Subject: Steering servo for our 1/12 crawler

Hello,

We sell radio-controlled crawlers and spares online and need a standard-size steering servo, 100,000 a year. It is of the five-wire kind: the amplifier sits on our receiver, which drives a brushed motor at 4.8 to 6 V (1.5 A at most) and reads a 5 kΩ potentiometer. Please fit a keyed five-pole plug, 2.0 mm pitch, with at least 100 mm of lead outside the case.

It drops into a 41 x 20.5 mm opening in a 2 or 3 mm plate and takes M3 screws on a 48 x 10 mm pattern. The output axis lies 10 mm from the pattern's middle, toward the lead. We have 30 mm below the plate's top and 19 mm above. Mass: 45 g at most. Our 20 mm horns need the 25-tooth, 5.9 mm spline and a 2.6 x 8 mm screw; buyers push them on by thumb, say 50 N.

At 4.8 V we need 0.30 N m at stall, 0.10 N m for long, and 60° in 0.19 s unloaded; at 6 V, 0.37 N m at stall. Steering uses 45° each way and the receiver stops at 90°, but a lost signal must not wreck the potentiometer. Play at the horn should stay under 2°. Wheels jam against stones, so short stalls are normal. It works outdoors in dust and damp, 0 to 40 °C, not under water.

It ships in a small box and must survive a 1 m drop. A tug on the lead during unpacking should not reach the joints inside. Our returns desk wants to change gears with one small screwdriver. Our name goes on a yellow panel on top, at least 14 x 9 mm.

We understand that you machine, stamp and mould in house, and buy castings, powder-metal parts, rubber, springs, printed goods, motors, electronics and wiring from regular suppliers.

Regards,
Product manager, spares

## Design

**What the opening and the horn ask for**

The opening fixes the body at about 40 x 20 mm. Stalled at 6 V, a 20 mm horn pulls sideways with 0.37 / 0.020 = 18.5 N. A thumb pushes down with 50 N. Both loads act at the spline, above the case.

Torque and speed together fix the motor. A 17 x 18 mm brushed can gives 2.2 mN m at stall and 11,000 rpm at 4.8 V. In a case 19.64 mm wide at the lower seam it leaves 1.0 mm walls; an 18 mm can with the same clearances would leave about 0.5 mm.

- Speed: 60° in 0.19 s is 52.6 rpm, so the ratio may be 11,000 / 52.6 = 209 at most. The teeth below give 206.
- Torque: 2.2 mN m x 206 x 0.9⁴ = 0.30 N m at 4.8 V, and 0.37 N m at 6 V. The 0.9 per mesh is an assumption.

**Fitting 206:1 above a motor**

| Choice | Alternative | Why it loses |
|---|---|---|
| Four spur meshes | Three meshes, the last still 2.7:1 | The other two need 8.7:1 each: 87 teeth at module 0.3 is 26 mm, in a 20 mm case |
| Compound gears on two pins | One pin per gear, in a row | Centres add up to 38.6 mm; motor to output is 20.2 mm |
| Motor upright | Motor lying down | Saves about 2 mm under the deck and needs a right-angle mesh |
| Acetal for the two slow gears | Steel, same shapes | About 1.8 cm³: 14 g for 2.5 g, so 38 g becomes 49 g |
| Case in three parts | Tub and lid | Motor and potentiometer enter from below, gears from above; a tub needs a separate gear plate |

The motor stands at the end away from the lead, and the potentiometer sits under the output. A 1.3 mm deck above both carries the gears. The outer pin is only 0.35 mm off the motor's axis, so it stands on a hood over the motor pinion.

**Teeth against a jammed wheel**

| Mesh | Teeth | Module | Centres, mm | Face, mm |
|---|---|---|---|---|
| Motor to first gear | 11:48 | 0.3 | 8.85 | 1.6 |
| First to second | 10:50 | 0.3 | 9.2 | 1.7 |
| Second to third | 10:35 | 0.4 | 9.2 | 3.6 |
| Third to output | 10:27 | 0.6 | 11.3 | 5.2 |

The last two meshes decide. At 6 V stall the output's teeth carry 0.37 / 0.00825 = 45 N. That is 45 / (5.2 x 0.6) = 14.4 MPa, times about 3.25 for tooth form and notch: 47 MPa. Acetal yields at about 65 MPa. Module 0.4 on the same face would give 70 MPa. The third mesh, with 21 N on 3.6 x 0.4 mm, comes to 48 MPa, and the second to 40 MPa.

**Holding the output shaft**

The output gear rides on a 5.4 mm hollow spigot below and in a 6 mm bush above. Horn pull puts 18.5 x 17.5 / 11.2 = 29 N on the bush and the teeth add about 13 N, so 42 / (6 x 2.2) = 3.2 MPa. That suits sintered bronze.

The thumb's 50 N goes into the spigot's top, past the potentiometer. About 7 mm² carries it, at 7 MPa. The deck, taken as a strip 17 mm wide without its rib and built in at the side walls, sees (50 x 17.4 / 8) / (17 x 1.3² / 6) = 23 MPa. The nearer ear takes 35 N at 4 mm from its root, or 35 x 4 / (20 x 2.4² / 6) = 7 MPa. ABS yields near 40 MPa.

**Stops before the potentiometer's ends**

The receiver stops at 90° and the potentiometer turns 110° each way, so hard stops go at 100°. A tab on the output gear meets two lugs in the top case. At stall the force is 0.37 / 0.00575 = 64 N on about 2.3 x 3.0 mm, or 9 MPa. The potentiometer's D shaft enters its socket one way only, which keeps electrical centre and tab together.

**Pieces and processes**

At 100,000 a year, moulds suit every plastic piece but the label. The case takes half a degree of draft and walls near 1 mm. The bearing fits are closer than general moulding tolerance, so that steel is recut after first shots.

| Piece | Material | Process and what it asks |
|---|---|---|
| Top case | ABS | Moulded; one core forms bush seat and pin holes |
| Middle case | ABS | Moulded, cored from both ends |
| Bottom cover | ABS | Moulded in a two-plate tool |
| Output, third and second gears | Acetal | Moulded; three pin gates each, in dimples |
| First gear | PA6 | Moulded, gated likewise |
| Motor pinion | Brass C360 | Drawn pinion rod, drilled and parted, bore broached |
| Output bush | Sintered bronze | Pressed, sintered, bore sized |
| Grommet | NBR | Moulded, with a slide for the wires |
| Label | PET | Printed and die cut |

Bought: motor, potentiometer, two hardened 1.5 mm pins, 100 nF capacitor, screws, wires, plug and cable tie; also, to drawing, the bush, grommet and label.

**Five wires out of a tight corner**

Five 0.9 mm wires leave side by side, 5.1 mm above the base, through a grommet trapped between middle case and cover. Black and red run along the floor to the motor; white, yellow and amber rise to the potentiometer. The grommet projects 2.8 mm, so the servo tilts into the opening lead first.

The squeezed grommet alone would hold the wires only by friction, so a 1.8 mm cable tie is drawn tight round them right behind it. Its head hangs 2.8 mm below the wires, where 3.4 mm is free above the cover's floor, and is too tall to follow them through the 2.4 mm notch. A drop of glue fixes the head to the grommet, against a push on the lead.

**Assembly and repair**

1. Press both pins into the middle case; press the pinion on the motor and solder on the capacitor.
2. Thread the lead through the grommet and solder it to motor and potentiometer.
3. Fit the potentiometer from below with its catch and screw, then the motor with two screws from above. Slide the grommet to its notch, draw the cable tie tight round the wires behind it, from below, trim it and glue its head to the grommet.
4. Grease and drop in the first and second gears, then the output gear at mid-travel, then the third.
5. Lower the top case with its bush, add the cover, drive four 2 x 32 mm screws, and stick on the label.

For a gear change, the horn comes off first; then the same four screws release the top case and the gears lift out in reverse order.

**Check against the brief**

- Volume: not shown yet. Moulding suits 100,000 a year, but the aluminium gears below mean 400,000 cut gears; machine hours and mould cavities have to be worked out.
- Opening: the body is 40.4 x 20 mm. The tilt needs an estimated 40.7 mm in a 3 mm plate; to be tested.
- Mounting: met. Holes of 4.5 mm on 48.5 x 9.3 mm put an M3 screw 0.43 mm off centre, with 0.75 mm available. The output axis is 10 mm off the middle.
- Height: met by the servo alone, 26.8 of 30 mm from the ears' underside down and 17.1 of 19 mm up. What your horn and its screw head add must stay within 1.9 mm; to be measured.
- Mass: 38 g by estimate, plus about 1 g of lead; the aluminium gears below make it 42 of 45 g, so weighing decides.
- Spline and horn screw: met, 25 teeth on 5.9 mm and a 2.1 mm pilot hole 8 mm deep.
- Thumb push: met. The deck sees 23 MPa, or 31 MPa where its bore and catch window leave 12.3 mm, against ABS's 40 MPa.
- Torque and speed: 0.30 and 0.37 N m, 0.19 s per 60° by calculation, without margin; to be tested. A shortfall needs a stronger motor. The 0.10 N m held for long depends on motor heating; to be tested.
- Current: met by the motor's rating, 1.25 of 1.5 A stalled at 6 V.
- Potentiometer and plug: met, 5 kΩ and five keyed poles at 2.0 mm. About 130 mm of lead is outside, for 100 mm asked.
- Travel: 100° each way, inside the potentiometer's 110°. With no clutch, a full-speed run into a stop after a lost signal can break teeth, and the potentiometer is spared only if the ABS lugs hold. That shock, still to be tested, decides whether they need more section or the train a clutch.
- Play: about 1.3° estimated; to be tested.
- Short stalls: missed by the stresses above; life to be tested. One stall is below acetal's yield, but acetal bears only 30 to 35 MPa repeated, and the first gear's nylon softens in damp air. Endless stalls will break teeth. Before release, all four moulded gears must become hard-anodised aluminium: about 2.5 cm³ x 1.3 g/cm³ = 3 g more, so 42 g with the lead, to be weighed. They cost more to make, and the cutter's run-out beside the pinions, the output gear's D socket, its hole for the horn screw, the shock on the ABS stop lugs and the repeated 28 MPa at the mouths of the pin seats have to be worked out. The model still has the four moulded gears.
- Dust, damp and temperature: to be tested. Seams and shaft have no seals; if grit or water gets in, a shaft seal and seam gaskets must be added.
- 1 m drop: to be tested in the box, which is still to be designed.
- Lead tug: to be tested. The cable tie behind the grommet takes the pull and leans on the case wall through the grommet's flange; how firmly it grips the wires is not yet known.
- Gear change: met once the horn is off, with four screws of one size. Please confirm that the same screwdriver fits your horn screw.
- Name panel: met, 15.6 x 10.2 mm for 14 x 9 mm.

design.py (build123d, millimetres) builds the pieces and their assembly, and ends with product, the parts list, where each made piece names the folder of its shop programs. Its other words: bodies: what moves as one, the first standing still; joins: how the copies of a body hold; joints: a tree, each at 0 in the pose drawn; stops: copies that meet at the end of a range; couples: gears, screws, belts and cables; cables: drawn only; order: each copy with the way it comes from, and how far; show: about six seconds of the product at work; stands: false if it is held, hung or bolted down; mounted: what a wall, door or bench holds; part_of: the larger machine; yearly: how many are made in a year; spec: the ratings, loads, sizes and flows of such a product; drives: what moves each axis; tools: tool points with their payload. Part 1 of 2:

FILE: design.py
"""Five-wire standard-size steering servo: a brushed motor, four spur meshes and a potentiometer in a three-part case."""
import math
from collections import namedtuple

from build123d import *


# The output axis is x = y = 0; the motor lies toward -y, the lead leaves toward +y.
DRAFT, FREE_DRAFT = 0.5, 3
SLOPE = math.tan(math.radians(DRAFT))
ON_FLOOR = (Align.CENTER, Align.CENTER, Align.MIN)
FROM_BACK = (Align.CENTER, Align.MAX, Align.CENTER)
LEAD_IN = 0.3

# Case, measured at the upper seam, where it is largest; it tilts lead first into the standard 41 x 20.5 servo bay
WIDTH, LENGTH, CORNER_R = 20.0, 40.4, 0.7
OUTPUT_TO_END = 10.2
MID_Y = OUTPUT_TO_END - LENGTH / 2
COVER_H, MIDDLE_H = 5.7, 20.6
SEAM_Z = COVER_H + MIDDLE_H
TAPER = MIDDLE_H * SLOPE  # by this much each side draws in toward the lower seam
WALL, SKIRT_T, INSIDE_R = 1.2, 1.0, 0.5
SCREW_GRID = (15.2, 35.4)
SCREW_D, SCREW_L, SCREW_HOLE_D, SCREW_PILOT_D, SCREW_PILOT_L = 2.0, 32, 2.2, 1.6, 8.0
TONGUE_H, TONGUE_T, TONGUE_PLAY = 1.0, 0.8, 0.05
SIDE_TONGUE_Y, SIDE_TONGUE_L, END_TONGUE_X, END_TONGUE_L = -14.2, 20.6, 4.2, 1.6  # clear of the wheels

# Gear train, 206:1. The addendum is in modules; the backlash is in mm, off the pinion's and off the wheel's teeth.
# The shift is the pinion's; the wheel's follows from the centres
Mesh = namedtuple("Mesh", "module pinion wheel centres shift addendum backlash")
MESH_1 = Mesh(0.3, 11, 48, 8.85, 0.4, 0.95, (0, 0.08))
MESH_2 = Mesh(0.3, 10, 50, 9.2, 0.4, 0.95, (0, 0.05))
MESH_3 = Mesh(0.4, 10, 35, MESH_2.centres, 0.35, 0.9, (0.02, 0.02))
MESH_4 = Mesh(0.6, 10, 27, 11.3, 0.35, 0.9, (0.03, 0))
PRESSURE_ANGLE, ROOT_CLEARANCE = 20, 0.25  # the clearance is in modules
RATIO = math.prod(mesh.wheel / mesh.pinion for mesh in (MESH_1, MESH_2, MESH_3, MESH_4))
CENTRE_Y = -MESH_4.centres
OUTER_Y, MOTOR_Y = CENTRE_Y - MESH_2.centres, CENTRE_Y - MESH_1.centres
PIN_D, CENTRE_PIN_L, OUTER_PIN_L = 1.5, 16.5, 12
PIN_PRESS = 0.025  # the pins are pressed into the middle case, and the top case takes their ends without play
GEAR_PLAY, JOURNAL_PLAY, SPIGOT_PLAY = 0.03, 0.04, 0.06  # the moulds' steel for these fits is recut after first shots, to +-0.01 on the moulding
GEAR_BORE = PIN_D + GEAR_PLAY
END_FLOAT, TIP_CLEARANCE, WHEEL_GAP = 0.2, 0.25, 0.3
TRAVEL = 100  # each way to the hard stops

# Top case, heights above the upper seam
SHOULDER, LEDGE_H, LEDGE_W = 9.5, 0.4, 0.45
ROOF, ROOF_W, ROOF_END_Y, BOSS_D, BLEND_R = 12.0, 17.6, -24.6, 19.7, 3.0
RING_D, RING_TOP, STEP_D, STEP_TOP = 13.0, 13.2, 11.2, 13.5
ARC_D, ARC_TOP = 12.4, 11.4
FRAME_L, FRAME_W, FRAME_H = 13.0, 0.6, 0.2
PAD_D, PAD_H = 5.4, 0.2
EDGE_R, FINE_R, COVE_R = 0.3, 0.15, 0.45
EAR_SPAN, EAR_Z, EAR_T, EAR_R = 55.8, 0.5, 2.4, 2.2
MOUNT_GRID, MOUNT_D, MOUNT_SLOT = (9.3, 48.5), 4.5, 2.5  # they take M3 screws on the standard 48 x 10 servo pattern
RIB_L, RIB_H = 6.9, 2.1
RIB_T = 1.0  # a thinner rib would not fill
CHAMBER_WALL, TOP_POST_R, SHAFT_HOLE_D = 1.05, 1.85, 6.5
SEAT_Z, OUTER_BOSS_D, CENTRE_BOSS_D, PIN_END_PLAY = 10.0, 3.6, 4.2, 0.1  # underside of the bosses of the bush and the outer pin
LUG_R, LUG_Z, LUG_NOSE, LUG_ROOT, LUG_T, LUG_NOSE_L = 4.6, 6.3, 2.2, 6.2, 1.2, 2.2
LABEL_W, LABEL_L, LABEL_T, LABEL_R = 15.6, 10.2, 0.1, 0.6

# Middle case, heights above the lower seam
DECK_UNDER, DECK_TOP, RIM_T = 14.8, 16.1, 1.8
POST_R = 2.1
PARTITION_T, PARTITION_H = 1.1, 6.0
THRUST_D, THRUST_TOP, CENTRE_PIN_Z = 4.4, 17.8, 15.3
HOOD_D, HOOD_UNDER, HOOD_TOP = 6.5, 19.3, 20.4
PIN_POST_D, PIN_POST_TOP, OUTER_PIN_Z = 4.2, 23.0, 20.0
SPIGOT_D, SPIGOT_L, SPIGOT_FOOT_D, SPIGOT_BORE, SPIGOT_TOP = 5.4, 3.0, 6.2, 3.3, 22.1
DECK_RIB_T, DECK_RIB_H = 0.9, 2.2
POT_SEAT_D, POT_SEAT_H, POT_WALL_L, POT_WALL_H = 8.0, 1.7, 7.0, 4.5
CATCH_W, CATCH_T, CATCH_BARB, CATCH_NOSE, CATCH_RAMP, WINDOW_W = 4.0, 1.1, 0.4, 1.5, 25, 1.3
POT_BOSS_D, POT_BOSS_SHORT, POT_SCREW_L, POT_SCREW_HEAD_D, POT_SCREW_FLANGE_T = 4.0, 0.15, 6, 6.0, 0.5  # the boss ends short of the screw's head
POCKET_PLAY, SEAT_PLAY, PILOT_PLAY = 0.1, 0.15, 0.04

# Bottom cover
BEVEL_H, BEVEL_W = 3.1, 0.6
RELIEF_R, RELIEF_H = 2.5, 1.7
COVER_TONGUE_Y, COVER_TONGUE_L, COVER_TONGUE_PLAY = (-13.0, 3.25), 4.0, 0.1
FOOT_RUN_ON = 0.7  # beside a screw post, a tongue's foot runs on into it

# Motor, 17 mm three-pole can type; z = 0 is its front face
MOTOR_D, MOTOR_L, MOTOR_NOSE_D, MOTOR_NOSE_H, MOTOR_TAIL_D, MOTOR_TAIL_H = 17.0, 18.0, 4.6, 1.2, 5.0, 1.0
MOTOR_SHAFT_D, MOTOR_SHAFT_L, MOTOR_FACE_T, MAGNET_BORE = 1.5, 4.2, 2.0, 12.4
MOTOR_CAP_D, MOTOR_CAP_T, MOTOR_CAP_PROUD = 13.4, 1.5, 0.7
ARMATURE_D, ARMATURE_L, ARMATURE_Z, POLE_GAP, POLE_DEPTH, COMMUTATOR_D = 11.8, 8.0, -12.0, 1.4, 3.9, 3.0
CAN_EDGE_R, UNIT_PLAY, ROTOR_FLOAT = 0.8, 0.04, 0.2
MOTOR_SCREW_PITCH, MOTOR_SCREW_D, MOTOR_SCREW_L, MOTOR_SCREW_HOLE_D = 10.0, 1.6, 3, 1.8
TAG_PITCH, TAG_T, TAG_W, TAG_H = 11.0, 0.3, 1.6, 1.0
MOTOR_Z = COVER_H + DECK_UNDER
TAG_Z = MOTOR_Z - MOTOR_L - TAG_H / 2
PINION_L, PINION_PRESS, PINION_CHAMFER = 2.5, 0.01, 0.1  # a light press on the plain shaft
PINION_BORE = MOTOR_SHAFT_D - PINION_PRESS
CAPACITOR_D, CAPACITOR_T, CAPACITOR_OFFSET, CAPACITOR_LEAD_D = 4.0, 1.4, 9.0, 0.5

# Potentiometer, 5 kilohm; z = 0 is its mounting face
POT_W, POT_H, POT_CORNER_R, POT_PILOT_D, POT_PILOT_H = 11.0, 5.0, 0.8, 5.0, 1.5
POT_KEY_W, POT_KEY_R, POT_KEY_H = 1.5, 4.0, 1.0
WIPER_D, WIPER_T, WIPER_Z = 8.0, 2.0, -4.0
POT_SHAFT_D, POT_SHAFT_L, POT_OVER_FLAT, POT_FLAT_L = 3.0, 13.0, 2.3, 4.5
TERMINAL_PITCH, TERMINAL_W, TERMINAL_T, TERMINAL_H = 2.5, 1.0, 0.4, 3.0
POT_Z = MOTOR_Z - POT_SEAT_H
POT_SCREW_Y = -(POT_W + POT_BOSS_D) / 2 - POCKET_PLAY

# Compound gears, heights above each one's underside
GEAR_1_FACE, GEAR_1_RECESS_D, GEAR_1_RECESS_H = 1.6, 6.0, 0.6
GEAR_2_FACE, BELL_D, BELL_BORE, GEAR_2_NECK_D = 1.7, 9.4, 7.1, 5.2
GEAR_3_FACE, GEAR_3_RECESS_D, GEAR_3_WEB, GEAR_3_HUB_H = 3.6, 10.6, 1.4, 0.2
WHEEL_FACE, PINION_OVER = 5.2, 0.1  # the output wheel, and by how much gear 3's pinion begins below it
GEAR_1_H = GEAR_1_FACE + GEAR_2_FACE + 2 * WHEEL_GAP
GEAR_3_PINION = PINION_OVER + WHEEL_FACE + WHEEL_GAP
GEAR_3_H = GEAR_3_PINION + GEAR_3_WEB + GEAR_3_HUB_H
GEAR_1_Z = COVER_H + THRUST_TOP - GEAR_1_RECESS_H
GEAR_2_Z = GEAR_1_Z + GEAR_1_FACE + WHEEL_GAP
GEAR_3_Z = GEAR_1_Z + GEAR_1_H
BELL_DEPTH = COVER_H + PIN_POST_TOP - GEAR_2_Z
GEAR_2_NECK_TOP = GEAR_3_Z + GEAR_3_PINION - WHEEL_GAP - GEAR_2_Z
GEAR_2_H = SEAM_Z + SEAT_Z - END_FLOAT - GEAR_2_Z
# Each gear is fed by three pin-point gates, which break off in dimples where nothing runs
GATES, DIMPLE_D, DIMPLE_H, GATE_BOSS_D = 3, 1.5, 0.2, 2.2
GEAR_1_GATE_R, GEAR_2_GATE_R, GEAR_3_GATE_R, OUTPUT_GATE_R = 4.2, 4.8, 4.0, 3.9

# Output gear, heights above the underside of its hub
HUB_D, LOWER_HUB_D, HUB_BORE_DEPTH, WEB_T, RECESS_D = 7.2, 9.6, 2.9, 2.2, 12.2
TAB_W, TAB_R, TAB_H = 2.6, 6.9, 3.5
SOCKET_DEPTH, GRIP_RIB_D, GRIP_RIB_PITCH, GRIP = 6.8, 0.8, 1.5, 0.04  # as moulded, each rib stands GRIP into the potentiometer's shaft
SPLINE_TEETH, SPLINE_D, SPLINE_ROOT_D, SPLINE_L, SPLINE_CHAMFER = 25, 5.9, 5.45, 4.1, 0.45  # standard 25-tooth servo spline
HORN_HOLE_D, HORN_HOLE_L = 2.1, 8.0  # pilot for a 2.6 x 8 horn screw
OUTPUT_Z = COVER_H + SPIGOT_TOP - HUB_BORE_DEPTH
WHEEL_Z = GEAR_3_Z + PINION_OVER - OUTPUT_Z
BUSH_SEAT_D, BUSH_PRESS, BUSH_BORE, BUSH_L, BUSH_CHAMFER, BUSH_LAND = 9.0, 0.08, 6.0, 2.5, 0.15, 0.15  # pressed into the top case
BUSH_D, JOURNAL_D = BUSH_SEAT_D + BUSH_PRESS, BUSH_BORE - JOURNAL_PLAY

# Lead, grommet and plug
WIRES, WIRE_D, FUNNEL = 5, 0.9, 0.3
NECK_W, NECK_H, NECK_SQUEEZE, FLANGE_OVER, FLANGE_T = 7.0, 2.4, 0.4, 0.5, 0.8
BOOT_W, BOOT_H, BOOT_L, BOOT_R, BOOT_TAPER = 7.2, 3.1, 2.0, 1.0, 5
EXIT_Y, EXIT_Z = OUTPUT_TO_END - TAPER, 5.1
TIE_W, TIE_T, TIE_HEAD_W, TIE_HEAD_L, TIE_HEAD_H = 1.8, 0.8, 3.2, 3.4, 2.8  # subminiature cable tie
PLUG_PITCH, PLUG_W, PLUG_L, PLUG_H = 2.0, 11.8, 6.9, 4.5  # JST PH five-pole housing
PLUG_RIM, PLUG_KEY_W, PLUG_MOUTH = 1.0, 0.8, 0.8
CONTACT_W, CONTACT_H, CONTACT_L, CONTACT_GAP = 1.5, 2.1, 5.7, 0.5
PLUG_AT = (50.0, 50.0, PLUG_H / 2)

SCREW_SPOTS = [(sx * SCREW_GRID[0] / 2, MID_Y + sy * SCREW_GRID[1] / 2) for sx in (-1, 1) for sy in (-1, 1)]
MOTOR_SCREW_SPOTS = [(side * MOTOR_SCREW_PITCH / 2, MOTOR_Y) for side in (-1, 1)]


def level(z):
    return Plane.XY.offset(z)


def edges_at(part, z):
    return part.edges().filter_by(lambda e: abs(e.bounding_box().min.Z - z) < 1e-3 and abs(e.bounding_box().max.Z - z) < 1e-3)


def disc(z, d, *spots):
    with BuildSketch(level(z)) as sketch:
        with Locations(*(spots or [(0, 0)])):
            Circle(d / 2)
    return sketch.sketch


def plan(z, inset=0.0, corner=CORNER_R):
    """The case's outline, drawn in by inset."""
    with BuildSketch(level(z)) as sketch:
        with Locations((0, MID_Y)):
            RectangleRounded(WIDTH - 2 * inset, LENGTH - 2 * inset, corner)
    return sketch.sketch


def corners(z, radius):
    """The four corners of the case, each reaching radius past its screw."""
    with BuildSketch(level(z)) as sketch:
        with Locations((0, MID_Y)):
            with GridLocations(WIDTH, LENGTH, 2, 2):
                RectangleRounded(WIDTH - SCREW_GRID[0] + 2 * radius, LENGTH - SCREW_GRID[1] + 2 * radius, radius)
    return sketch.sketch


def room(z, inset, post_r):
    """The inside of the case between its four screw posts."""
    with BuildSketch() as sketch:
        add(plan(0, inset))
        add(corners(0, post_r), mode=Mode.SUBTRACT)
        fillet(sketch.vertices().group_by(Axis.X)[0] + sketch.vertices().group_by(Axis.X)[-1]
               + sketch.vertices().group_by(Axis.Y)[0] + sketch.vertices().group_by(Axis.Y)[-1], INSIDE_R)
    return level(z) * sketch.sketch


def pocket(sketch, depth):
    """A drafted hollow with a rounded floor; a negative depth goes down."""
    z = sketch.vertices()[0].Z
    with BuildPart() as part:
        extrude(sketch, amount=abs(depth), dir=(0, 0, 1))
        draft(part.faces().sort_by(Axis.Z)[1:-1], level(z), DRAFT)
        fillet(edges_at(part, z + abs(depth)), EDGE_R)
        if depth < 0:
            mirror(about=level(z), mode=Mode.REPLACE)
    return part.part


def seam_tongues(play):
    """The six straight tongues of the upper seam; with play, their rebates."""
    with BuildSketch() as sketch:
        with Locations((0, SIDE_TONGUE_Y)):
            with GridLocations(WIDTH - 2 * RIM_T + TONGUE_T, 0, 2, 1):
                Rectangle(TONGUE_T + 2 * play, SIDE_TONGUE_L + 2 * play)
        with Locations((0, MID_Y)):
            with GridLocations(2 * END_TONGUE_X, LENGTH - 2 * RIM_T + TONGUE_T, 2, 2):
                Rectangle(END_TONGUE_L + 2 * play, TONGUE_T + 2 * play)
    return sketch.sketch


def lead_in(z, d, way, *spots, size=LEAD_IN):
    """Cones that chamfer the mouths of holes at height z; way is +1 where the hole runs upward from its mouth."""
    with BuildPart() as cones:
        extrude(disc(z, d + 2 * size, *spots), amount=way * size, taper=45)
    return cones.part


def polar(radius, angle):
    return radius * math.cos(angle), radius * math.sin(angle)


def involute(angle):
    return math.tan(angle) - angle


def wheel_shift(mesh):
    """The profile shift that closes the mesh at its centres."""
    pressure, count = math.radians(PRESSURE_ANGLE), mesh.pinion + mesh.wheel
    working = math.acos(mesh.module * count / 2 * math.cos(pressure) / mesh.centres)
    return (involute(working) - involute(pressure)) * count / 2 / math.tan(pressure) - mesh.shift


def root_radius(mesh, count, shift):
    return mesh.module * (count / 2 + shift - mesh.addendum - ROOT_CLEARANCE)


def pinion_tip_r(mesh):
    return mesh.centres - root_radius(mesh, mesh.wheel, wheel_shift(mesh)) - mesh.module * ROOT_CLEARANCE


def wheel_tip_r(mesh):
    return mesh.centres - root_radius(mesh, mesh.pinion, mesh.shift) - mesh.module * ROOT_CLEARANCE


def teeth(z, mesh, count, shift, tip_r, backlash, turn):
    """Involute spur teeth; one full radius joins the two flanks of each gap. One tooth lies turn pitches from -y."""
    pressure, pitch = math.radians(PRESSURE_ANGLE), 2 * math.pi / count
    base_r, root_r = mesh.module * count / 2 * math.cos(pressure), root_radius(mesh, count, shift)
    half_tooth = (math.pi / 2 + 2 * shift * math.tan(pressure) - backlash / mesh.module) / count + involute(pressure)
    half_gap, fillet_r = pitch / 2 - half_tooth, mesh.module
    for _ in range(40):
        lean = math.acos(base_r / (root_r + fillet_r))
        fillet_r = base_r * (involute(lean) + half_gap)
    first, last = lean - half_gap, math.tan(math.acos(base_r / tip_r))
    rolls = [first + (last - first) * k / 5 for k in range(6)]
    flank = [(base_r * math.hypot(1, roll), half_tooth - roll + math.atan(roll)) for roll in rolls]
    outline = []
    for k in range(count):
        middle = -math.pi / 2 + (k + turn) * pitch
        rising, falling = ([polar(r, middle + side * half) for r, half in flank] for side in (-1, 1))
        outline += [Edge.make_spline([Vector(p) for p in rising]),
                    Edge.make_three_point_arc(rising[-1], polar(tip_r, middle), falling[-1]),
                    Edge.make_spline([Vector(p) for p in falling[::-1]]),
                    Edge.make_three_point_arc(falling[0], polar(root_r, middle + pitch / 2), polar(flank[0][0], middle + pitch - flank[0][1]))]
    return level(z) * Face(Wire(outline))


def pinion_teeth(z, mesh):
    return teeth(z, mesh, mesh.pinion, mesh.shift, pinion_tip_r(mesh), mesh.backlash[0], mesh.pinion % 2 / 2)


def wheel_teeth(z, mesh):
    return teeth(z, mesh, mesh.wheel, wheel_shift(mesh), wheel_tip_r(mesh), mesh.backlash[1], 0.5)


def gate_spots(radius):
    return [polar(radius, math.pi / 2 + 2 * math.pi * k / GATES) for k in range(GATES)]


def dimples(z, way, radius):
    """The hollows round a gear's gates in the face at z; way is +1 where they run upward into the gear."""
    with BuildPart() as part:
        extrude(disc(z, DIMPLE_D, *gate_spots(radius)), amount=way * DIMPLE_H, taper=20)
    return part.part


def roof_plan(z, inset=0.0):
    """The round output boss and the deck that runs from it to the label seat."""
    with BuildSketch(level(z)) as sketch:
        Circle(BOSS_D / 2 - inset)
        Rectangle(ROOF_W - 2 * inset, -ROOF_END_Y - inset, align=(Align.CENTER, Align.MAX))
        fillet(sketch.vertices().filter_by_position(Axis.Y, -BOSS_D / 2, -1), BLEND_R)
        fillet(sketch.vertices().group_by(Axis.Y)[0], EDGE_R + 0.1)
    return sketch.sketch


def ear_plan(z):
    with BuildSketch(level(z)) as sketch:
        with Locations((0, MID_Y)):
            RectangleRounded(WIDTH, EAR_SPAN, EAR_R)
            with GridLocations(*MOUNT_GRID, 2, 2):
                Circle(MOUNT_D / 2, mode=Mode.SUBTRACT)
            with GridLocations(MOUNT_GRID[0], EAR_SPAN, 2, 2):
                Rectangle(MOUNT_SLOT, EAR_SPAN - MOUNT_GRID[1], mode=Mode.SUBTRACT)
    return sketch.sketch


def arc_step():
    """The low round step beyond the label seat, with the cove that runs round the foot of the deck."""
    with BuildPart() as part:
        extrude(plan(SHOULDER - LEDGE_H, WALL / 2), amount=LEDGE_H)
        with BuildSketch(level(SHOULDER)):
            Rectangle(ROOF_W - 0.1, -ROOF_END_Y - 0.05, align=(Align.CENTER, Align.MAX))
            with Locations((0, OUTER_Y)):
                Circle(ARC_D / 2)
        extrude(amount=ARC_TOP - SHOULDER)
        fillet(edges_at(part, ARC_TOP), EDGE_R)
        fillet(edges_at(part, SHOULDER).filter_by(lambda e: abs(e.center().X) < ROOF_W / 2 and ROOF_END_Y - ARC_D / 4 < e.center().Y < 1), COVE_R)
    return part.part


def stop_lugs():
    """The two cored wedges that the output gear's tab meets; each leans on the roof and on a side wall."""
    with BuildPart() as part:
        with BuildSketch(level(ROOF)):
            with Locations(Rot(0, 0, -TRAVEL) * Pos(TAB_W / 2, LUG_R)):
                reach = WIDTH / 2 + CHAMBER_WALL - LUG_R  # both legs run into the wall
                Polygon((0, 0), (LUG_NOSE, 0), (LUG_ROOT, reach), (0, reach), align=None)
                spread = (LUG_ROOT - LUG_NOSE) * LUG_NOSE_L / reach
                Polygon((LUG_T, LUG_NOSE_L), (LUG_NOSE + spread - LUG_T, LUG_NOSE_L), (LUG_ROOT - LUG_T, reach), (LUG_T, reach), align=None, mode=Mode.SUBTRACT)
        extrude(amount=LUG_Z - ROOF, taper=DRAFT)
        mirror(about=Plane.YZ)
    return part.part


def make_top_case():
    ledge, ear_top, ceiling = SHOULDER - LEDGE_H, EAR_Z + EAR_T, ROOF - WALL
    centre_seat_z = GEAR_3_Z + GEAR_3_H + END_FLOAT - SEAM_Z
    with BuildPart() as part:
        # Body, stepped shoulder and ears
        extrude(plan(0), amount=EAR_Z)
        extrude(plan(EAR_Z), amount=ledge - EAR_Z, taper=DRAFT)
        extrude(plan(ledge, LEDGE_W, CORNER_R - EDGE_R), amount=LEDGE_H)
        fillet(edges_at(part, SHOULDER), FINE_R)
        extrude(ear_plan(EAR_Z), amount=EAR_T, taper=DRAFT)
        for side in (-1, 1):
            with BuildSketch(Plane.YZ):
                with Locations((MID_Y + side * (LENGTH / 2 - EAR_T * SLOPE), ear_top)):
                    Rectangle(2 * EDGE_R, 2 * EDGE_R)
                    with Locations((side * EDGE_R, EDGE_R)):
                        Circle(1.05 * EDGE_R, mode=Mode.SUBTRACT)
            extrude(amount=WIDTH / 2 - CORNER_R, both=True)
            with BuildSketch(Plane.XZ.offset(-MID_Y - side * (LENGTH / 2 - LEDGE_W))):
                with Locations((0, ear_top + RIB_H - EAR_T / 2 + FINE_R / 2)):
                    SlotOverall(EAR_T - FINE_R, RIB_T, rotation=90)
            extrude(amount=math.hypot(RIB_L, RIB_H + 0.05), dir=(0, side * RIB_L, -RIB_H - 0.05))
        # Deck with its round boss, the arc over gear 2, and the framed label seat
        extrude(roof_plan(ledge), amount=ROOF + FRAME_H - ledge, taper=DRAFT)
        with Locations((0, ROOF_END_Y + FRAME_L, ROOF)):
            Box(LENGTH, LENGTH, 2 * FRAME_H, align=(Align.CENTER, Align.MIN, Align.MIN), mode=Mode.SUBTRACT)
        fillet(edges_at(part, ROOF + FRAME_H).filter_by(lambda e: e.center().Y < ROOF_END_Y + FRAME_L - 0.1), FINE_R)
        fillet(edges_at(part, ROOF).filter_by(lambda e: e.center().Y > ROOF_END_Y + FRAME_L + 0.1), FINE_R)
        with BuildSketch(level(ROOF)):
            with Locations((0, ROOF_END_Y + FRAME_L / 2)):
                RectangleRounded(ROOF_W - 2 * FRAME_W, FRAME_L - 2 * FRAME_W, EDGE_R)
        extrude(amount=FRAME_H, mode=Mode.SUBTRACT)
        with BuildSketch(level(ROOF)):
            with Locations((0, ROOF_END_Y + FRAME_L)):
                Circle(PAD_D / 2)
                Rectangle(PAD_D, PAD_D, align=(Align.CENTER, Align.MAX), mode=Mode.SUBTRACT)
        extrude(amount=PAD_H)
        add(arc_step())
        # Stepped ring round the output
        extrude(disc(ROOF, RING_D), amount=RING_TOP - ROOF, taper=DRAFT)
        fillet(edges_at(part, RING_TOP), EDGE_R)
        extrude(disc(RING_TOP, STEP_D), amount=STEP_TOP - RING_TOP)
        fillet(edges_at(part, STEP_TOP), FINE_R)
        # Gear chamber round the stop lugs, and the rebates of the seam
        chamber = pocket(room(0, CHAMBER_WALL, TOP_POST_R), SHOULDER - WALL) + pocket(roof_plan(LUG_Z - WALL, CHAMBER_WALL), ceiling - LUG_Z + WALL)
        add(chamber - stop_lugs(), mode=Mode.SUBTRACT)
        extrude(disc(SHOULDER - WALL, ARC_D - 2 * WALL, (0, OUTER_Y)), amount=ARC_TOP - SHOULDER, taper=DRAFT, mode=Mode.SUBTRACT)
        extrude(seam_tongues(TONGUE_PLAY), amount=TONGUE_H + POCKET_PLAY, mode=Mode.SUBTRACT)
        # Seats of the bush and the two pins; the centre pin's boss reaches down into gear 3
        extrude(disc(ceiling, BUSH_SEAT_D + 2 * WALL), amount=SEAT_Z - ceiling, taper=DRAFT)
        extrude(disc(SEAT_Z, BUSH_SEAT_D), amount=BUSH_L, mode=Mode.SUBTRACT)
        extrude(disc(SEAT_Z, SHAFT_HOLE_D), amount=STEP_TOP - SEAT_Z, mode=Mode.SUBTRACT)
        add(lead_in(SEAT_Z, BUSH_SEAT_D, 1), mode=Mode.SUBTRACT)
        for y, boss_d, mouth, pin_top in ((CENTRE_Y, CENTRE_BOSS_D, centre_seat_z, CENTRE_PIN_Z + CENTRE_PIN_L), (OUTER_Y, OUTER_BOSS_D, SEAT_Z, OUTER_PIN_Z + OUTER_PIN_L)):
            extrude(disc(ceiling, boss_d, (0, y)), amount=mouth - ceiling, taper=DRAFT)
            fillet(edges_at(part, ceiling).filter_by(lambda e: e.is_closed and abs(e.arc_center.Y - y) < LEAD_IN), INSIDE_R)
            extrude(disc(mouth, PIN_D, (0, y)), amount=pin_top + PIN_END_PLAY - MIDDLE_H - mouth, mode=Mode.SUBTRACT)
            add(lead_in(mouth, PIN_D, 1, (0, y)), mode=Mode.SUBTRACT)
        # Pilot holes of the case screws
        extrude(disc(0, SCREW_PILOT_D, *SCREW_SPOTS), amount=SCREW_PILOT_L, taper=DRAFT, mode=Mode.SUBTRACT)
        add(lead_in(0, SCREW_PILOT_D, 1, *SCREW_SPOTS), mode=Mode.SUBTRACT)
    return part.part


def catch_window():
    """The opening in the deck over the catch, down to its barb."""
    depth = DECK_TOP - DECK_UNDER + POT_SEAT_H + POT_H + POCKET_PLAY
    with BuildPart() as part:
        with BuildSketch(level(DECK_TOP)):
            with Locations((0, (POT_W + 3 * POCKET_PLAY - WINDOW_W) / 2)):
                Rectangle(CATCH_W + 2 * LEAD_IN, WINDOW_W)
        extrude(amount=-depth, taper=DRAFT)
    return part.part


def gear_1_way():
    """The room through which gear 1 drops onto its pin."""
    with BuildPart() as part:
        extrude(disc(DECK_TOP, 2 * (wheel_tip_r(MESH_1) + TIP_CLEARANCE), (0, CENTRE_Y)), amount=PIN_POST_TOP - DECK_TOP, taper=-DRAFT)
    return part.part


def hood():
    """The hood over the motor pinion, with the post of the outer pin; both stand back from gear 1."""
    with BuildPart() as part:
        extrude(disc(DECK_TOP, HOOD_D, (0, OUTER_Y)), amount=HOOD_TOP - DECK_TOP, taper=DRAFT)
        extrude(disc(HOOD_TOP, PIN_POST_D, (0, OUTER_Y)), amount=PIN_POST_TOP - HOOD_TOP, taper=DRAFT)
        fillet(edges_at(part, HOOD_TOP).sort_by(SortBy.LENGTH)[0], INSIDE_R)
        extrude(disc(DECK_TOP, MOTOR_NOSE_D + PILOT_PLAY, (0, MOTOR_Y)), amount=HOOD_UNDER - DECK_TOP, taper=DRAFT, mode=Mode.SUBTRACT)
        add(gear_1_way(), mode=Mode.SUBTRACT)
    return part.part


def grommet_notch(seam_z, way):
    """One half of the opening for the grommet's neck; way is +1 above the lower seam and -1 below it."""
    with BuildPart() as part:
        with BuildSketch(level(seam_z)):
            with Locations((0, EXIT_Y)):
                Rectangle(NECK_W, 4 * WALL)
        extrude(amount=EXIT_Z + way * NECK_H / 2 - COVER_H, taper=DRAFT)
    return part.part


def make_middle_case():
    pot_face, nose_bore = DECK_UNDER - POT_SEAT_H, MOTOR_NOSE_D + PILOT_PLAY
    motor_bore, pot_back = MOTOR_D + 2 * SEAT_PLAY, pot_face - POT_H
    partition_y = MOTOR_Y + (motor_bore + PARTITION_T) / 2 + POCKET_PLAY
    with BuildPart() as part:
        extrude(plan(MIDDLE_H), amount=-MIDDLE_H, taper=DRAFT)
        # Pockets of the motor and the potentiometer under the gear deck; the partition backs the centre pin's seat
        add(pocket(room(0, TAPER + SKIRT_T, POST_R), DECK_UNDER), mode=Mode.SUBTRACT)
        add(pocket(disc(0, motor_bore + 2 * DECK_UNDER * SLOPE, (0, MOTOR_Y)), DECK_UNDER), mode=Mode.SUBTRACT)
        with BuildSketch(level(DECK_UNDER)):
            with Locations((0, partition_y)):
                Rectangle(WIDTH - WALL, PARTITION_T)
        extrude(amount=-PARTITION_H, taper=DRAFT)
        # Gear tray with its rib and a relief for gear 2, and the tongues of the seam
        add(pocket(room(MIDDLE_H, RIM_T, POST_R), DECK_TOP - MIDDLE_H), mode=Mode.SUBTRACT)
        add(pocket(disc(MIDDLE_H, 2 * (wheel_tip_r(MESH_2) + TIP_CLEARANCE), (0, OUTER_Y)), DECK_TOP - MIDDLE_H), mode=Mode.SUBTRACT)
        extrude(Pos(0, 0, MIDDLE_H) * seam_tongues(0), amount=TONGUE_H, taper=FREE_DRAFT)
        inset = RIM_T - TONGUE_T + FINE_R
        chamfer(edges_at(part, MIDDLE_H + TONGUE_H).filter_by(lambda e: abs(e.center().X) > WIDTH / 2 - inset or abs(e.center().Y - MID_Y) > LENGTH / 2 - inset), LEAD_IN)
        with BuildSketch(level(DECK_TOP)):
            Rectangle(WIDTH - RIM_T, DECK_RIB_T)
        extrude(amount=DECK_RIB_H, taper=DRAFT)
        # Bore that centres the motor's nose, and the hood over it
        extrude(disc(DECK_UNDER, nose_bore, (0, MOTOR_Y)), amount=DECK_TOP - DECK_UNDER, mode=Mode.SUBTRACT)
        add(lead_in(DECK_UNDER, nose_bore, 1, (0, MOTOR_Y)), mode=Mode.SUBTRACT)
        add(hood())
        # Press seats of the two pins
        extrude(disc(DECK_TOP, THRUST_D, (0, CENTRE_Y)), amount=THRUST_TOP - DECK_TOP, taper=DRAFT)
        fillet(edges_at(part, DECK_TOP).filter_by(lambda e: e.is_closed and abs(e.arc_center.Y - CENTRE_Y) < LEAD_IN), INSIDE_R)
        for y, mouth, floor in ((CENTRE_Y, THRUST_TOP, CENTRE_PIN_Z), (OUTER_Y, PIN_POST_TOP, OUTER_PIN_Z)):
            extrude(disc(mouth, PIN_D - PIN_PRESS, (0, y)), amount=floor - mouth, mode=Mode.SUBTRACT)
            add(lead_in(mouth, PIN_D - PIN_PRESS, -1, (0, y)), mode=Mode.SUBTRACT)
        # Hollow spigot on which the output gear rides
        extrude(disc(DECK_TOP, SPIGOT_FOOT_D), amount=SPIGOT_TOP - SPIGOT_L - END_FLOAT - DECK_TOP, taper=DRAFT)
        extrude(disc(DECK_TOP, SPIGOT_D), amount=SPIGOT_TOP - DECK_TOP)
        chamfer(edges_at(part, SPIGOT_TOP), LEAD_IN)
        extrude(disc(DECK_UNDER, SPIGOT_BORE + 2 * (SPIGOT_TOP - DECK_UNDER) * SLOPE), amount=SPIGOT_TOP - DECK_UNDER, taper=DRAFT, mode=Mode.SUBTRACT)
        # Seat of the potentiometer: a ring centres its pilot, and a notch takes its key one way only
        with BuildSketch(level(DECK_UNDER)):
            Circle(POT_SEAT_D / 2)
            Rectangle(WALL, -POT_SCREW_Y, align=(Align.CENTER, Align.MAX))
        extrude(amount=-POT_SEAT_H, taper=DRAFT)
        with BuildSketch(level(pot_face)):
            Circle((POT_PILOT_D + PILOT_PLAY) / 2)
            Rectangle(POT_W / 2, POT_KEY_W + POCKET_PLAY, align=(Align.MIN, Align.CENTER))
        extrude(amount=POT_SEAT_H, mode=Mode.SUBTRACT)
        add(lead_in(pot_face, POT_PILOT_D + PILOT_PLAY, 1), mode=Mode.SUBTRACT)
        # Two walls guide it in, a catch takes one edge, and a screw in a boss clamps the other against the seat
        with BuildSketch(level(DECK_UNDER)):
            with GridLocations(POT_W + 2 * POCKET_PLAY + CATCH_T, 0, 2, 1):
                Rectangle(CATCH_T, POT_WALL_L)
        extrude(amount=-POT_WALL_H, taper=FREE_DRAFT / 2)
        nose_z = pot_back - POCKET_PLAY - CATCH_NOSE
        with BuildSketch(level(DECK_UNDER)):
            with Locations((0, (POT_W + CATCH_T - CATCH_BARB) / 2)):
                Rectangle(CATCH_W, CATCH_T + CATCH_BARB + 2 * POCKET_PLAY)
        extrude(amount=nose_z - DECK_UNDER, taper=DRAFT)
        with BuildSketch(Plane.YZ):
            with Locations((0, nose_z)):
                Trapezoid(POT_W + 2 * POCKET_PLAY, CATCH_NOSE, 90 - CATCH_RAMP, align=(Align.CENTER, Align.MIN))
        extrude(amount=CATCH_W, both=True, mode=Mode.SUBTRACT)
        add(catch_window(), mode=Mode.SUBTRACT)
        # The screw's head bridges from the potentiometer's back to a heel beyond the boss
        boss_end = pot_back + POT_BOSS_SHORT
        with BuildSketch(level(DECK_UNDER)):
            with Locations((0, POT_SCREW_Y)):
                Circle(POT_BOSS_D / 2)
                Rectangle(2 * WALL, POT_SCREW_Y - partition_y, align=(Align.CENTER, Align.MAX))
        extrude(amount=pot_back - DECK_UNDER, taper=DRAFT)
        extrude(disc(pot_back, POT_BOSS_D, (0, POT_SCREW_Y)), amount=POT_BOSS_SHORT, mode=Mode.SUBTRACT)
        extrude(disc(boss_end, SCREW_PILOT_D, (0, POT_SCREW_Y)), amount=DECK_UNDER - boss_end, taper=DRAFT, mode=Mode.SUBTRACT)
        add(lead_in(boss_end, SCREW_PILOT_D, 1, (0, POT_SCREW_Y)), mode=Mode.SUBTRACT)
        # Screw holes, and the notch of the grommet
        with Locations(*SCREW_SPOTS):
            Cone(SCREW_HOLE_D / 2 + DECK_UNDER * SLOPE, SCREW_HOLE_D / 2, DECK_UNDER, align=ON_FLOOR, mode=Mode.SUBTRACT)
            with Locations((0, 0, DECK_UNDER)):
                Cone(SCREW_HOLE_D / 2, SCREW_HOLE_D / 2 + (MIDDLE_H - DECK_UNDER) * SLOPE, MIDDLE_H - DECK_UNDER, align=ON_FLOOR, mode=Mode.SUBTRACT)
        extrude(disc(DECK_UNDER, MOTOR_SCREW_HOLE_D, *MOTOR_SCREW_SPOTS), amount=DECK_TOP - DECK_UNDER, mode=Mode.SUBTRACT)
        add(grommet_notch(0, 1), mode=Mode.SUBTRACT)
    return part.part


def make_bottom_cover():
    foot, inside = TAPER + (COVER_H - BEVEL_H) * SLOPE, TAPER + SKIRT_T + COVER_TONGUE_PLAY
    inner_x, inner_y = WIDTH / 2 - inside, MID_Y - LENGTH / 2 + inside
    with BuildPart() as part:
        loft([plan(0, foot + BEVEL_W), plan(BEVEL_H, foot, CORNER_R - TAPER), plan(COVER_H, TAPER, CORNER_R - TAPER)], ruled=True)
        # Hollow, with a post over each screw head; two are opened toward the motor
        hollow = loft([plan(WALL, foot + SKIRT_T + BEVEL_W * (1 - WALL / BEVEL_H)), plan(BEVEL_H, foot + SKIRT_T), plan(COVER_H, TAPER + SKIRT_T)], ruled=True, mode=Mode.PRIVATE)
        hollow = hollow.fillet(EDGE_R, edges_at(hollow, WALL))
        hollow -= extrude(corners(WALL, RELIEF_R + WALL), amount=RELIEF_H, mode=Mode.PRIVATE)
        hollow -= [pocket(post, COVER_H) for post in corners(WALL, POST_R).faces()]
        add(hollow, mode=Mode.SUBTRACT)
        with BuildSketch(level(COVER_H)):
            with Locations((0, MOTOR_Y)):
                Circle(MOTOR_D / 2 + 2 * POCKET_PLAY)
            for spot in SCREW_SPOTS[::2]:
                SlotArc(Edge.make_line(spot, (0, MOTOR_Y)), SCREW_HOLE_D + POCKET_PLAY)
        extrude(amount=RELIEF_H + WALL - COVER_H, mode=Mode.SUBTRACT)
        add(grommet_notch(COVER_H, -1), mode=Mode.SUBTRACT)
        # Tongues that locate it in the middle case
        for z, height, over, run_on, taper in ((WALL, COVER_H - WALL, EDGE_R, FOOT_RUN_ON, DRAFT), (COVER_H, TONGUE_H, 0, 0, FREE_DRAFT)):
            with BuildSketch(level(z)):
                for y, longer in zip(COVER_TONGUE_Y, (0, run_on)):
                    with Locations(*[(side * (inner_x - (TONGUE_T - over) / 2), y + longer / 2) for side in (-1, 1)]):
                        RectangleRounded(TONGUE_T + 2 * over, COVER_TONGUE_L + over + longer, EDGE_R)
                with Locations(*[(side * (END_TONGUE_X + run_on / 2), inner_y + (TONGUE_T - over) / 2) for side in (-1, 1)]):
                    RectangleRounded(END_TONGUE_L + over + run_on, TONGUE_T + 2 * over, EDGE_R)
            extrude(amount=height, taper=taper)
        # Corner reliefs for the screw heads
        extrude(corners(0, RELIEF_R), amount=RELIEF_H, mode=Mode.SUBTRACT)
        extrude(disc(RELIEF_H, SCREW_HOLE_D, *SCREW_SPOTS), amount=COVER_H - RELIEF_H, mode=Mode.SUBTRACT)
        add(lead_in(RELIEF_H, SCREW_HOLE_D, 1, *SCREW_SPOTS, size=FINE_R), mode=Mode.SUBTRACT)
    return part.part


def make_gear_1():  # its wheel is recessed for the deck's thrust boss
    with BuildPart() as part:
        extrude(wheel_teeth(0, MESH_1), amount=GEAR_1_FACE, dir=(0, 0, 1))
        extrude(pinion_teeth(GEAR_1_FACE, MESH_2), amount=GEAR_1_H - GEAR_1_FACE, dir=(0, 0, 1))
        extrude(disc(0, GEAR_1_RECESS_D), amount=GEAR_1_RECESS_H, taper=FREE_DRAFT, mode=Mode.SUBTRACT)
        fillet(edges_at(part, GEAR_1_RECESS_H), EDGE_R)
        Cylinder(GEAR_BORE / 2, GEAR_1_H, align=ON_FLOOR, mode=Mode.SUBTRACT)
        add(lead_in(GEAR_1_RECESS_H, GEAR_BORE, 1), mode=Mode.SUBTRACT)
        add(dimples(0, 1, GEAR_1_GATE_R), mode=Mode.SUBTRACT)
    return part.part


def make_gear_2():  # a bell over the hood; it runs on the pin from the bell's roof to the pinion's end
    bell_top = BELL_DEPTH + WALL
    with BuildPart() as part:
        extrude(wheel_teeth(0, MESH_2), amount=GEAR_2_FACE, dir=(0, 0, 1))
        extrude(disc(GEAR_2_FACE, BELL_D), amount=bell_top - GEAR_2_FACE, taper=DRAFT)
        fillet(edges_at(part, bell_top), WALL)
        extrude(disc(bell_top, GEAR_2_NECK_D), amount=GEAR_2_NECK_TOP - bell_top, taper=DRAFT)
        fillet(edges_at(part, bell_top).sort_by(SortBy.LENGTH)[0], INSIDE_R)
        extrude(pinion_teeth(GEAR_2_NECK_TOP, MESH_3), amount=GEAR_2_H - GEAR_2_NECK_TOP, dir=(0, 0, 1))
        fillet(edges_at(part, GEAR_2_FACE).filter_by(lambda e: e.is_closed), INSIDE_R)
        add(pocket(disc(0, BELL_BORE), BELL_DEPTH), mode=Mode.SUBTRACT)
        Cylinder(GEAR_BORE / 2, GEAR_2_H, align=ON_FLOOR, mode=Mode.SUBTRACT)
        add(lead_in(BELL_DEPTH, GEAR_BORE, 1), mode=Mode.SUBTRACT)
        add(dimples(0, 1, GEAR_2_GATE_R), mode=Mode.SUBTRACT)
    return part.part


def make_gear_3():  # its wheel is a cup round the top case's pin boss
    top, web_top = GEAR_3_PINION + GEAR_3_FACE, GEAR_3_PINION + GEAR_3_WEB
    with BuildPart() as part:
        extrude(pinion_teeth(0, MESH_4), amount=GEAR_3_PINION, dir=(0, 0, 1))
        extrude(wheel_teeth(GEAR_3_PINION, MESH_3), amount=GEAR_3_FACE, dir=(0, 0, 1))
        extrude(disc(top, GEAR_3_RECESS_D), amount=web_top - top, taper=FREE_DRAFT, mode=Mode.SUBTRACT)
        fillet(edges_at(part, web_top), INSIDE_R)
        extrude(disc(web_top, CENTRE_BOSS_D), amount=GEAR_3_HUB_H, taper=45)
        Cylinder(GEAR_BORE / 2, GEAR_3_H, align=ON_FLOOR, mode=Mode.SUBTRACT)
        add(lead_in(0, GEAR_BORE, 1), mode=Mode.SUBTRACT)
        with BuildSketch(level(web_top)):
            for inner, outer in zip(gate_spots(GEAR_3_GATE_R), gate_spots(GEAR_3_RECESS_D / 2)):
                SlotArc(Edge.make_line(inner, outer), GATE_BOSS_D)
        extrude(amount=top - web_top, dir=(0, 0, 1), taper=FREE_DRAFT)
        add(dimples(top, -1, GEAR_3_GATE_R), mode=Mode.SUBTRACT)
    return part.part


def flatted(z, play=0.0):
    """The D section of the potentiometer's shaft; its flat looks to +x at mid-travel."""
    with BuildSketch(level(z)) as sketch:
        Circle(POT_SHAFT_D / 2 + play)
        with Locations((POT_OVER_FLAT - POT_SHAFT_D / 2 + play, 0)):
            Rectangle(POT_SHAFT_D, 2 * POT_SHAFT_D, align=(Align.MIN, Align.CENTER), mode=Mode.SUBTRACT)
    return sketch.sketch


def make_output_gear():
    wheel_top, recess = WHEEL_Z + WHEEL_FACE, (WHEEL_FACE - WEB_T) / 2
    shoulder, spline_z = SEAM_Z + SEAT_Z - END_FLOAT - OUTPUT_Z, SEAM_Z + STEP_TOP - OUTPUT_Z
    top, hub_bore = spline_z + SPLINE_L, SPIGOT_D + SPIGOT_PLAY
    with BuildPart() as part:
        # Wheel with a middle web, its hub and the stop tab
        extrude(wheel_teeth(WHEEL_Z, MESH_4), amount=WHEEL_FACE, dir=(0, 0, 1))
        extrude(disc(WHEEL_Z, RECESS_D), amount=recess, taper=FREE_DRAFT, mode=Mode.SUBTRACT)
        extrude(disc(wheel_top, RECESS_D), amount=-recess, taper=FREE_DRAFT, mode=Mode.SUBTRACT)
        extrude(disc(WHEEL_Z + recess, LOWER_HUB_D), amount=-WHEEL_Z - recess, taper=DRAFT)
        extrude(disc(wheel_top - recess, HUB_D), amount=shoulder - wheel_top + recess, taper=DRAFT)
        fillet(edges_at(part, WHEEL_Z + recess) + edges_at(part, wheel_top - recess), INSIDE_R)
        add(dimples(0, 1, OUTPUT_GATE_R), mode=Mode.SUBTRACT)
        with BuildSketch(level(wheel_top - recess)):
            Rectangle(TAB_W, TAB_R, align=(Align.CENTER, Align.MIN))
        extrude(amount=recess + TAB_H, taper=DRAFT)
        # Journal and spline
        extrude(disc(shoulder, JOURNAL_D), amount=spline_z - shoulder)
        with BuildSketch(level(spline_z)):
            with BuildLine():
                quarter, flank_r = math.pi / 2 / SPLINE_TEETH, (SPLINE_D + SPLINE_ROOT_D) / 4
                for k in range(2 * SPLINE_TEETH):
                    crest = polar((SPLINE_ROOT_D if k % 2 else SPLINE_D) / 2, 2 * k * quarter)
                    ThreePointArc(polar(flank_r, (2 * k - 1) * quarter), crest, polar(flank_r, (2 * k + 1) * quarter))
            make_face()
        extrude(amount=SPLINE_L)
        with BuildSketch(Plane.XZ):
            with Locations((SPLINE_D / 2, top)):
                Polygon((-SPLINE_CHAMFER, 0), (SPLINE_CHAMFER, -2 * SPLINE_CHAMFER), (SPLINE_CHAMFER, 0), align=None)
        revolve(axis=Axis.Z, mode=Mode.SUBTRACT)
        extrude(disc(top, HORN_HOLE_D + HORN_HOLE_L * SLOPE), amount=-HORN_HOLE_L, taper=DRAFT, mode=Mode.SUBTRACT)
        add(lead_in(top, HORN_HOLE_D, -1), mode=Mode.SUBTRACT)
        # Bore for the deck's spigot; above it a D socket cores the hub, and its three ribs grip the potentiometer's shaft
        extrude(disc(0, hub_bore), amount=HUB_BORE_DEPTH, mode=Mode.SUBTRACT)
        add(lead_in(0, hub_bore, 1), mode=Mode.SUBTRACT)
        extrude(flatted(HUB_BORE_DEPTH, SEAT_PLAY), amount=SOCKET_DEPTH, taper=DRAFT, mode=Mode.SUBTRACT)
        rib_out = GRIP_RIB_D / 2 - GRIP
        flat_x = POT_OVER_FLAT - POT_SHAFT_D / 2 + rib_out
        rib_spots = [(flat_x, -GRIP_RIB_PITCH / 2), (flat_x, GRIP_RIB_PITCH / 2), (-POT_SHAFT_D / 2 - rib_out, 0)]
        rib_start = HUB_BORE_DEPTH + 3 * LEAD_IN
        extrude(disc(rib_start, GRIP_RIB_D, *rib_spots), amount=HUB_BORE_DEPTH + SOCKET_DEPTH - rib_start)
        extrude(disc(rib_start, GRIP_RIB_D, *rib_spots), amount=-2 * LEAD_IN, taper=25)
        extrude(flatted(HUB_BORE_DEPTH, SEAT_PLAY + LEAD_IN), amount=LEAD_IN, taper=44, mode=Mode.SUBTRACT)
    return part.part


def make_motor_pinion():
    with BuildPart() as part:
        extrude(pinion_teeth(0, MESH_1), amount=PINION_L, dir=(0, 0, 1))
        Cylinder(PINION_BORE / 2, PINION_L, align=ON_FLOOR, mode=Mode.SUBTRACT)
        add(lead_in(0, PINION_BORE, 1, size=PINION_CHAMFER), mode=Mode.SUBTRACT)
    return part.part


def make_output_bush():
    with BuildPart() as part:
        with BuildSketch(Plane.XZ):
            inner, outer, bevel = BUSH_BORE / 2, BUSH_D / 2, BUSH_LAND + BUSH_CHAMFER
            end = [(inner, BUSH_CHAMFER), (inner + BUSH_LAND, BUSH_CHAMFER), (inner + bevel, 0), (outer - bevel, 0), (outer - BUSH_LAND, BUSH_CHAMFER), (outer, BUSH_CHAMFER)]
            Polygon(*end, *[(r, BUSH_L - z) for r, z in end[::-1]], align=None)
        revolve(axis=Axis.Z)
    return part.part


def wire_slot():
    """The passage of the flat five-wire lead through the grommet, with a funnel at its outer end."""
    with BuildPart() as part:
        with BuildSketch(Plane.XZ.offset(-FLANGE_T - BOOT_L)):
            SlotOverall(WIRES * WIRE_D, WIRE_D)
        extrude(amount=SKIRT_T + 2 * FLANGE_T + BOOT_L)
        with BuildSketch(Plane.XZ.offset(-FLANGE_T - BOOT_L)):
            SlotOverall(WIRES * WIRE_D + 2 * FUNNEL, WIRE_D + 2 * FUNNEL)
        extrude(amount=2 * FUNNEL, taper=math.degrees(math.atan(0.5)))
    return part.part

def make_grommet():  # the lead slides through it until the cover squeezes its neck; y = 0 is the case's outer face
    flange = (NECK_W + 2 * FLANGE_OVER, NECK_H + 2 * FLANGE_OVER)
    with BuildPart() as part:
        for y, size, length in ((-SKIRT_T - FLANGE_T, flange, FLANGE_T), (-SKIRT_T, (NECK_W, NECK_H + NECK_SQUEEZE), SKIRT_T), (0, flange, FLANGE_T)):
            with BuildSketch(Plane.XZ.offset(-y)):
                RectangleRounded(*size, EDGE_R)
            extrude(amount=-length)
        with BuildSketch(Plane.XZ.offset(-FLANGE_T)):
            RectangleRounded(BOOT_W, BOOT_H, BOOT_R)
        extrude(amount=-BOOT_L, taper=BOOT_TAPER)
        add(wire_slot(), mode=Mode.SUBTRACT)
    return part.part


def make_cable_tie():  # closed round the flat lead, its head below; y = 0 is the side that leans on the grommet
    with BuildPart() as part:
        with BuildSketch(Plane.XZ.offset((TIE_HEAD_W - TIE_W) / 2)):
            SlotOverall(WIRES * WIRE_D + 2 * TIE_T, WIRE_D + 2 * TIE_T)
        extrude(amount=TIE_W)
        Box(TIE_HEAD_L, TIE_HEAD_W, WIRE_D / 2 + TIE_HEAD_H, align=(Align.CENTER, Align.MAX, Align.MAX))
        with BuildSketch(Plane.XZ):
            SlotOverall(WIRES * WIRE_D, WIRE_D)
        extrude(amount=TIE_HEAD_W, mode=Mode.SUBTRACT)
    return part.part


def make_label():
    with BuildPart() as part:
        with BuildSketch():
            RectangleRounded(LABEL_W, LABEL_L, LABEL_R)
        extrude(amount=LABEL_T)
    return part.part


def make_motor():  # can with its magnet, bushes, end cap and tags
    with BuildPart() as part:
        extrude(disc(0, MOTOR_D), amount=MOTOR_CAP_PROUD - MOTOR_L)
        extrude(disc(0, MOTOR_CAP_D), amount=-MOTOR_L)
        fillet(edges_at(part, 0), CAN_EDGE_R)
        extrude(disc(0, MOTOR_NOSE_D), amount=MOTOR_NOSE_H)
        extrude(disc(-MOTOR_L, MOTOR_TAIL_D), amount=-MOTOR_TAIL_H)
        with BuildSketch(level(-MOTOR_L)):
            with GridLocations(TAG_PITCH, 0, 2, 1):
                Rectangle(TAG_T, TAG_W)
        extrude(amount=-TAG_H)
        extrude(disc(-MOTOR_FACE_T, MAGNET_BORE), amount=MOTOR_FACE_T + MOTOR_CAP_T - MOTOR_L, mode=Mode.SUBTRACT)
        extrude(disc(-MOTOR_L, MOTOR_SHAFT_D + UNIT_PLAY), amount=MOTOR_L + MOTOR_NOSE_H, mode=Mode.SUBTRACT)
        extrude(disc(0, MOTOR_SCREW_D, *[(x, 0) for x, _ in MOTOR_SCREW_SPOTS]), amount=-MOTOR_FACE_T, mode=Mode.SUBTRACT)
    return part.part


def make_motor_rotor():  # shaft, three wound poles and commutator
    with BuildPart() as part:
        extrude(disc(-MOTOR_L, MOTOR_SHAFT_D), amount=MOTOR_L + MOTOR_SHAFT_L)
        chamfer(edges_at(part, MOTOR_SHAFT_L), FINE_R)
        with BuildSketch(level(ARMATURE_Z)):
            Circle(ARMATURE_D / 2)
            with PolarLocations(ARMATURE_D / 2, 3):
                SlotOverall(2 * POLE_DEPTH, POLE_GAP, mode=Mode.SUBTRACT)
        extrude(amount=ARMATURE_L)
        extrude(disc(ARMATURE_Z, COMMUTATOR_D), amount=MOTOR_CAP_T + ROTOR_FLOAT - MOTOR_L - ARMATURE_Z)
        extrude(disc(ARMATURE_Z, COMMUTATOR_D), amount=-MOTOR_FACE_T - ROTOR_FLOAT - ARMATURE_Z)
    return part.part


def make_capacitor():  # disc type; its leads lie against the motor's tags
    reach = (TAG_PITCH - TAG_T - CAPACITOR_LEAD_D) / 2
    with BuildPart() as part:
        Cylinder(CAPACITOR_D / 2, CAPACITOR_T)
        fillet(part.edges().filter_by(GeomType.CIRCLE), CAPACITOR_T / 3)
        for side in (-1, 1):
            with BuildLine() as lead:
                FilletPolyline((side * CAPACITOR_D / 4, 0), (side * reach, 0), (side * reach, -CAPACITOR_OFFSET - TAG_W / 2), radius=2 * CAPACITOR_LEAD_D)
            with BuildSketch(Plane(lead.line @ 0, z_dir=lead.line % 0)):
                Circle(CAPACITOR_LEAD_D / 2)
            sweep(path=lead.line)
    return part.part


def make_potentiometer():  # with a locating key beside its pilot
    with BuildPart() as part:
        with BuildSketch():
            RectangleRounded(POT_W, POT_W, POT_CORNER_R)
        extrude(amount=-POT_H)
        extrude(disc(0, POT_PILOT_D), amount=POT_PILOT_H)
        Box(POT_KEY_R, POT_KEY_W, POT_KEY_H, align=(Align.MIN, Align.CENTER, Align.MIN))
        with BuildSketch(level(-POT_H)):
            with GridLocations(TERMINAL_PITCH, 0, 3, 1):
                Rectangle(TERMINAL_W, TERMINAL_T)
        extrude(amount=-TERMINAL_H)
        extrude(disc(WIPER_Z, POT_SHAFT_D + UNIT_PLAY), amount=POT_PILOT_H - WIPER_Z, mode=Mode.SUBTRACT)
        extrude(disc(WIPER_Z - UNIT_PLAY, WIPER_D + 2 * LEAD_IN), amount=WIPER_T + 2 * UNIT_PLAY, mode=Mode.SUBTRACT)
    return part.part


def make_potentiometer_shaft():  # with its wiper carrier
    with BuildPart() as part:
        extrude(disc(WIPER_Z, WIPER_D), amount=WIPER_T)
        extrude(disc(WIPER_Z, POT_SHAFT_D), amount=POT_SHAFT_L - POT_FLAT_L - WIPER_Z)
        extrude(flatted(POT_SHAFT_L - POT_FLAT_L), amount=POT_FLAT_L)
        chamfer(edges_at(part, POT_SHAFT_L), LEAD_IN)
    return part.part


def make_plug():  # with two polarising keys; y = 0 is the face where the wires enter
    with BuildPart() as part:
        Box(PLUG_W - PLUG_RIM, PLUG_L, PLUG_H - PLUG_RIM, align=FROM_BACK)
        Box(PLUG_W, PLUG_RIM, PLUG_H, align=FROM_BACK)
        with Locations((0, 0, (PLUG_H - PLUG_RIM) / 2)):
            with GridLocations(3 * PLUG_PITCH, 0, 2, 1):
                Box(PLUG_KEY_W, PLUG_L - PLUG_RIM, PLUG_RIM, align=FROM_BACK)
        with GridLocations(PLUG_PITCH, 0, WIRES, 1):
            Box(CONTACT_W, CONTACT_L, CONTACT_H, align=FROM_BACK, mode=Mode.SUBTRACT)
            Box(PLUG_MOUTH, PLUG_L, PLUG_MOUTH, align=FROM_BACK, mode=Mode.SUBTRACT)
    return part.part


def make_plug_contact():  # crimped on its wire and latched in the housing by a lance
    with BuildPart() as part:
        Box(CONTACT_W, CONTACT_L, CONTACT_H, align=FROM_BACK)
        with Locations((0, -CONTACT_L / 2, 0)):
            Box(CONTACT_GAP, CONTACT_L, CONTACT_GAP, align=FROM_BACK, mode=Mode.SUBTRACT)
    return part.part


def pan_screw(d, length, head_d, head_h, point_l, point_d):
    """A cross-recessed pan-head screw; z = 0 is the face under its head."""
    with BuildPart() as part:
        with BuildSketch(Plane.XZ):
            with BuildLine():
                Polyline((0, head_h), (0, -length), (point_d / 2, -length), (d / 2, point_l - length), (d / 2, 0), (head_d / 2, 0), (head_d / 2, head_h / 2))
                TangentArc((head_d / 2, head_h / 2), (head_d / 2 - head_h / 2, head_h), tangent=(0, 1))
                Line((head_d / 2 - head_h / 2, head_h), (0, head_h))
            make_face()
        revolve(axis=Axis.Z)
        for turn in (0, 90):
            with BuildSketch(Plane.XZ.rotated((0, 0, turn))):
                Polygon((-0.55 * d, head_h), (-0.15 * d, head_h / 4), (0.15 * d, head_h / 4), (0.55 * d, head_h), align=None)
            extrude(amount=d / 8, both=True, mode=Mode.SUBTRACT)
    return part.part


def make_case_screw():
    return pan_screw(SCREW_D, SCREW_L, head_d=3.8, head_h=1.66, point_l=1.6, point_d=0.4)


def make_potentiometer_screw():  # with a washer head
    with BuildPart() as part:
        add(Pos(0, 0, POT_SCREW_FLANGE_T) * pan_screw(SCREW_D, POT_SCREW_L + POT_SCREW_FLANGE_T, head_d=3.8, head_h=1.4, point_l=0.5, point_d=1.4))
        extrude(disc(0, POT_SCREW_HEAD_D), amount=POT_SCREW_FLANGE_T)
    return part.part


def make_motor_screw():
    return pan_screw(MOTOR_SCREW_D, MOTOR_SCREW_L, head_d=3.2, head_h=1.3, point_l=0.2, point_d=1.2)


def dowel(length):
    with BuildPart() as part:
        Cylinder(PIN_D / 2, length, align=ON_FLOOR)
        chamfer(part.edges().filter_by(GeomType.CIRCLE), FINE_R)
    return part.part


def make_centre_pin():
    return dowel(CENTRE_PIN_L)


def make_outer_pin():
    return dowel(OUTER_PIN_L)


# The middle of the flat lead, from the cable tie to the plug: place and heading
LEAD_RUN = [((0, EXIT_Y - SKIRT_T - FLANGE_T - TIE_HEAD_W, EXIT_Z), (0, 1, 0)), ((0, EXIT_Y + FLANGE_T + BOOT_L, EXIT_Z), (0, 1, 0)),
            ((0, 23.5, 9.8), (0, 1, 0.6)), ((0, 31.5, 13.6), (0, 1, 0.33)), ((0, 41, 15.4), (0, 1, 0.08)), ((0.3, 51, 15.7), (0.05, 1, 0.03)),
            ((1, 62, 16.4), (0.1, 1, 0.05)), ((19, 81, 14.5), (1, 0.25, -0.2)), ((45, 74, 7), (0.6, -1, -0.35)),
            ((PLUG_AT[0], PLUG_AT[1] + 9, PLUG_AT[2] + 0.5), (0, -1, -0.1))]
WIRE_COLOURS = ["black", "#d0202a", "white", "#f0c010", "#e89a10"]
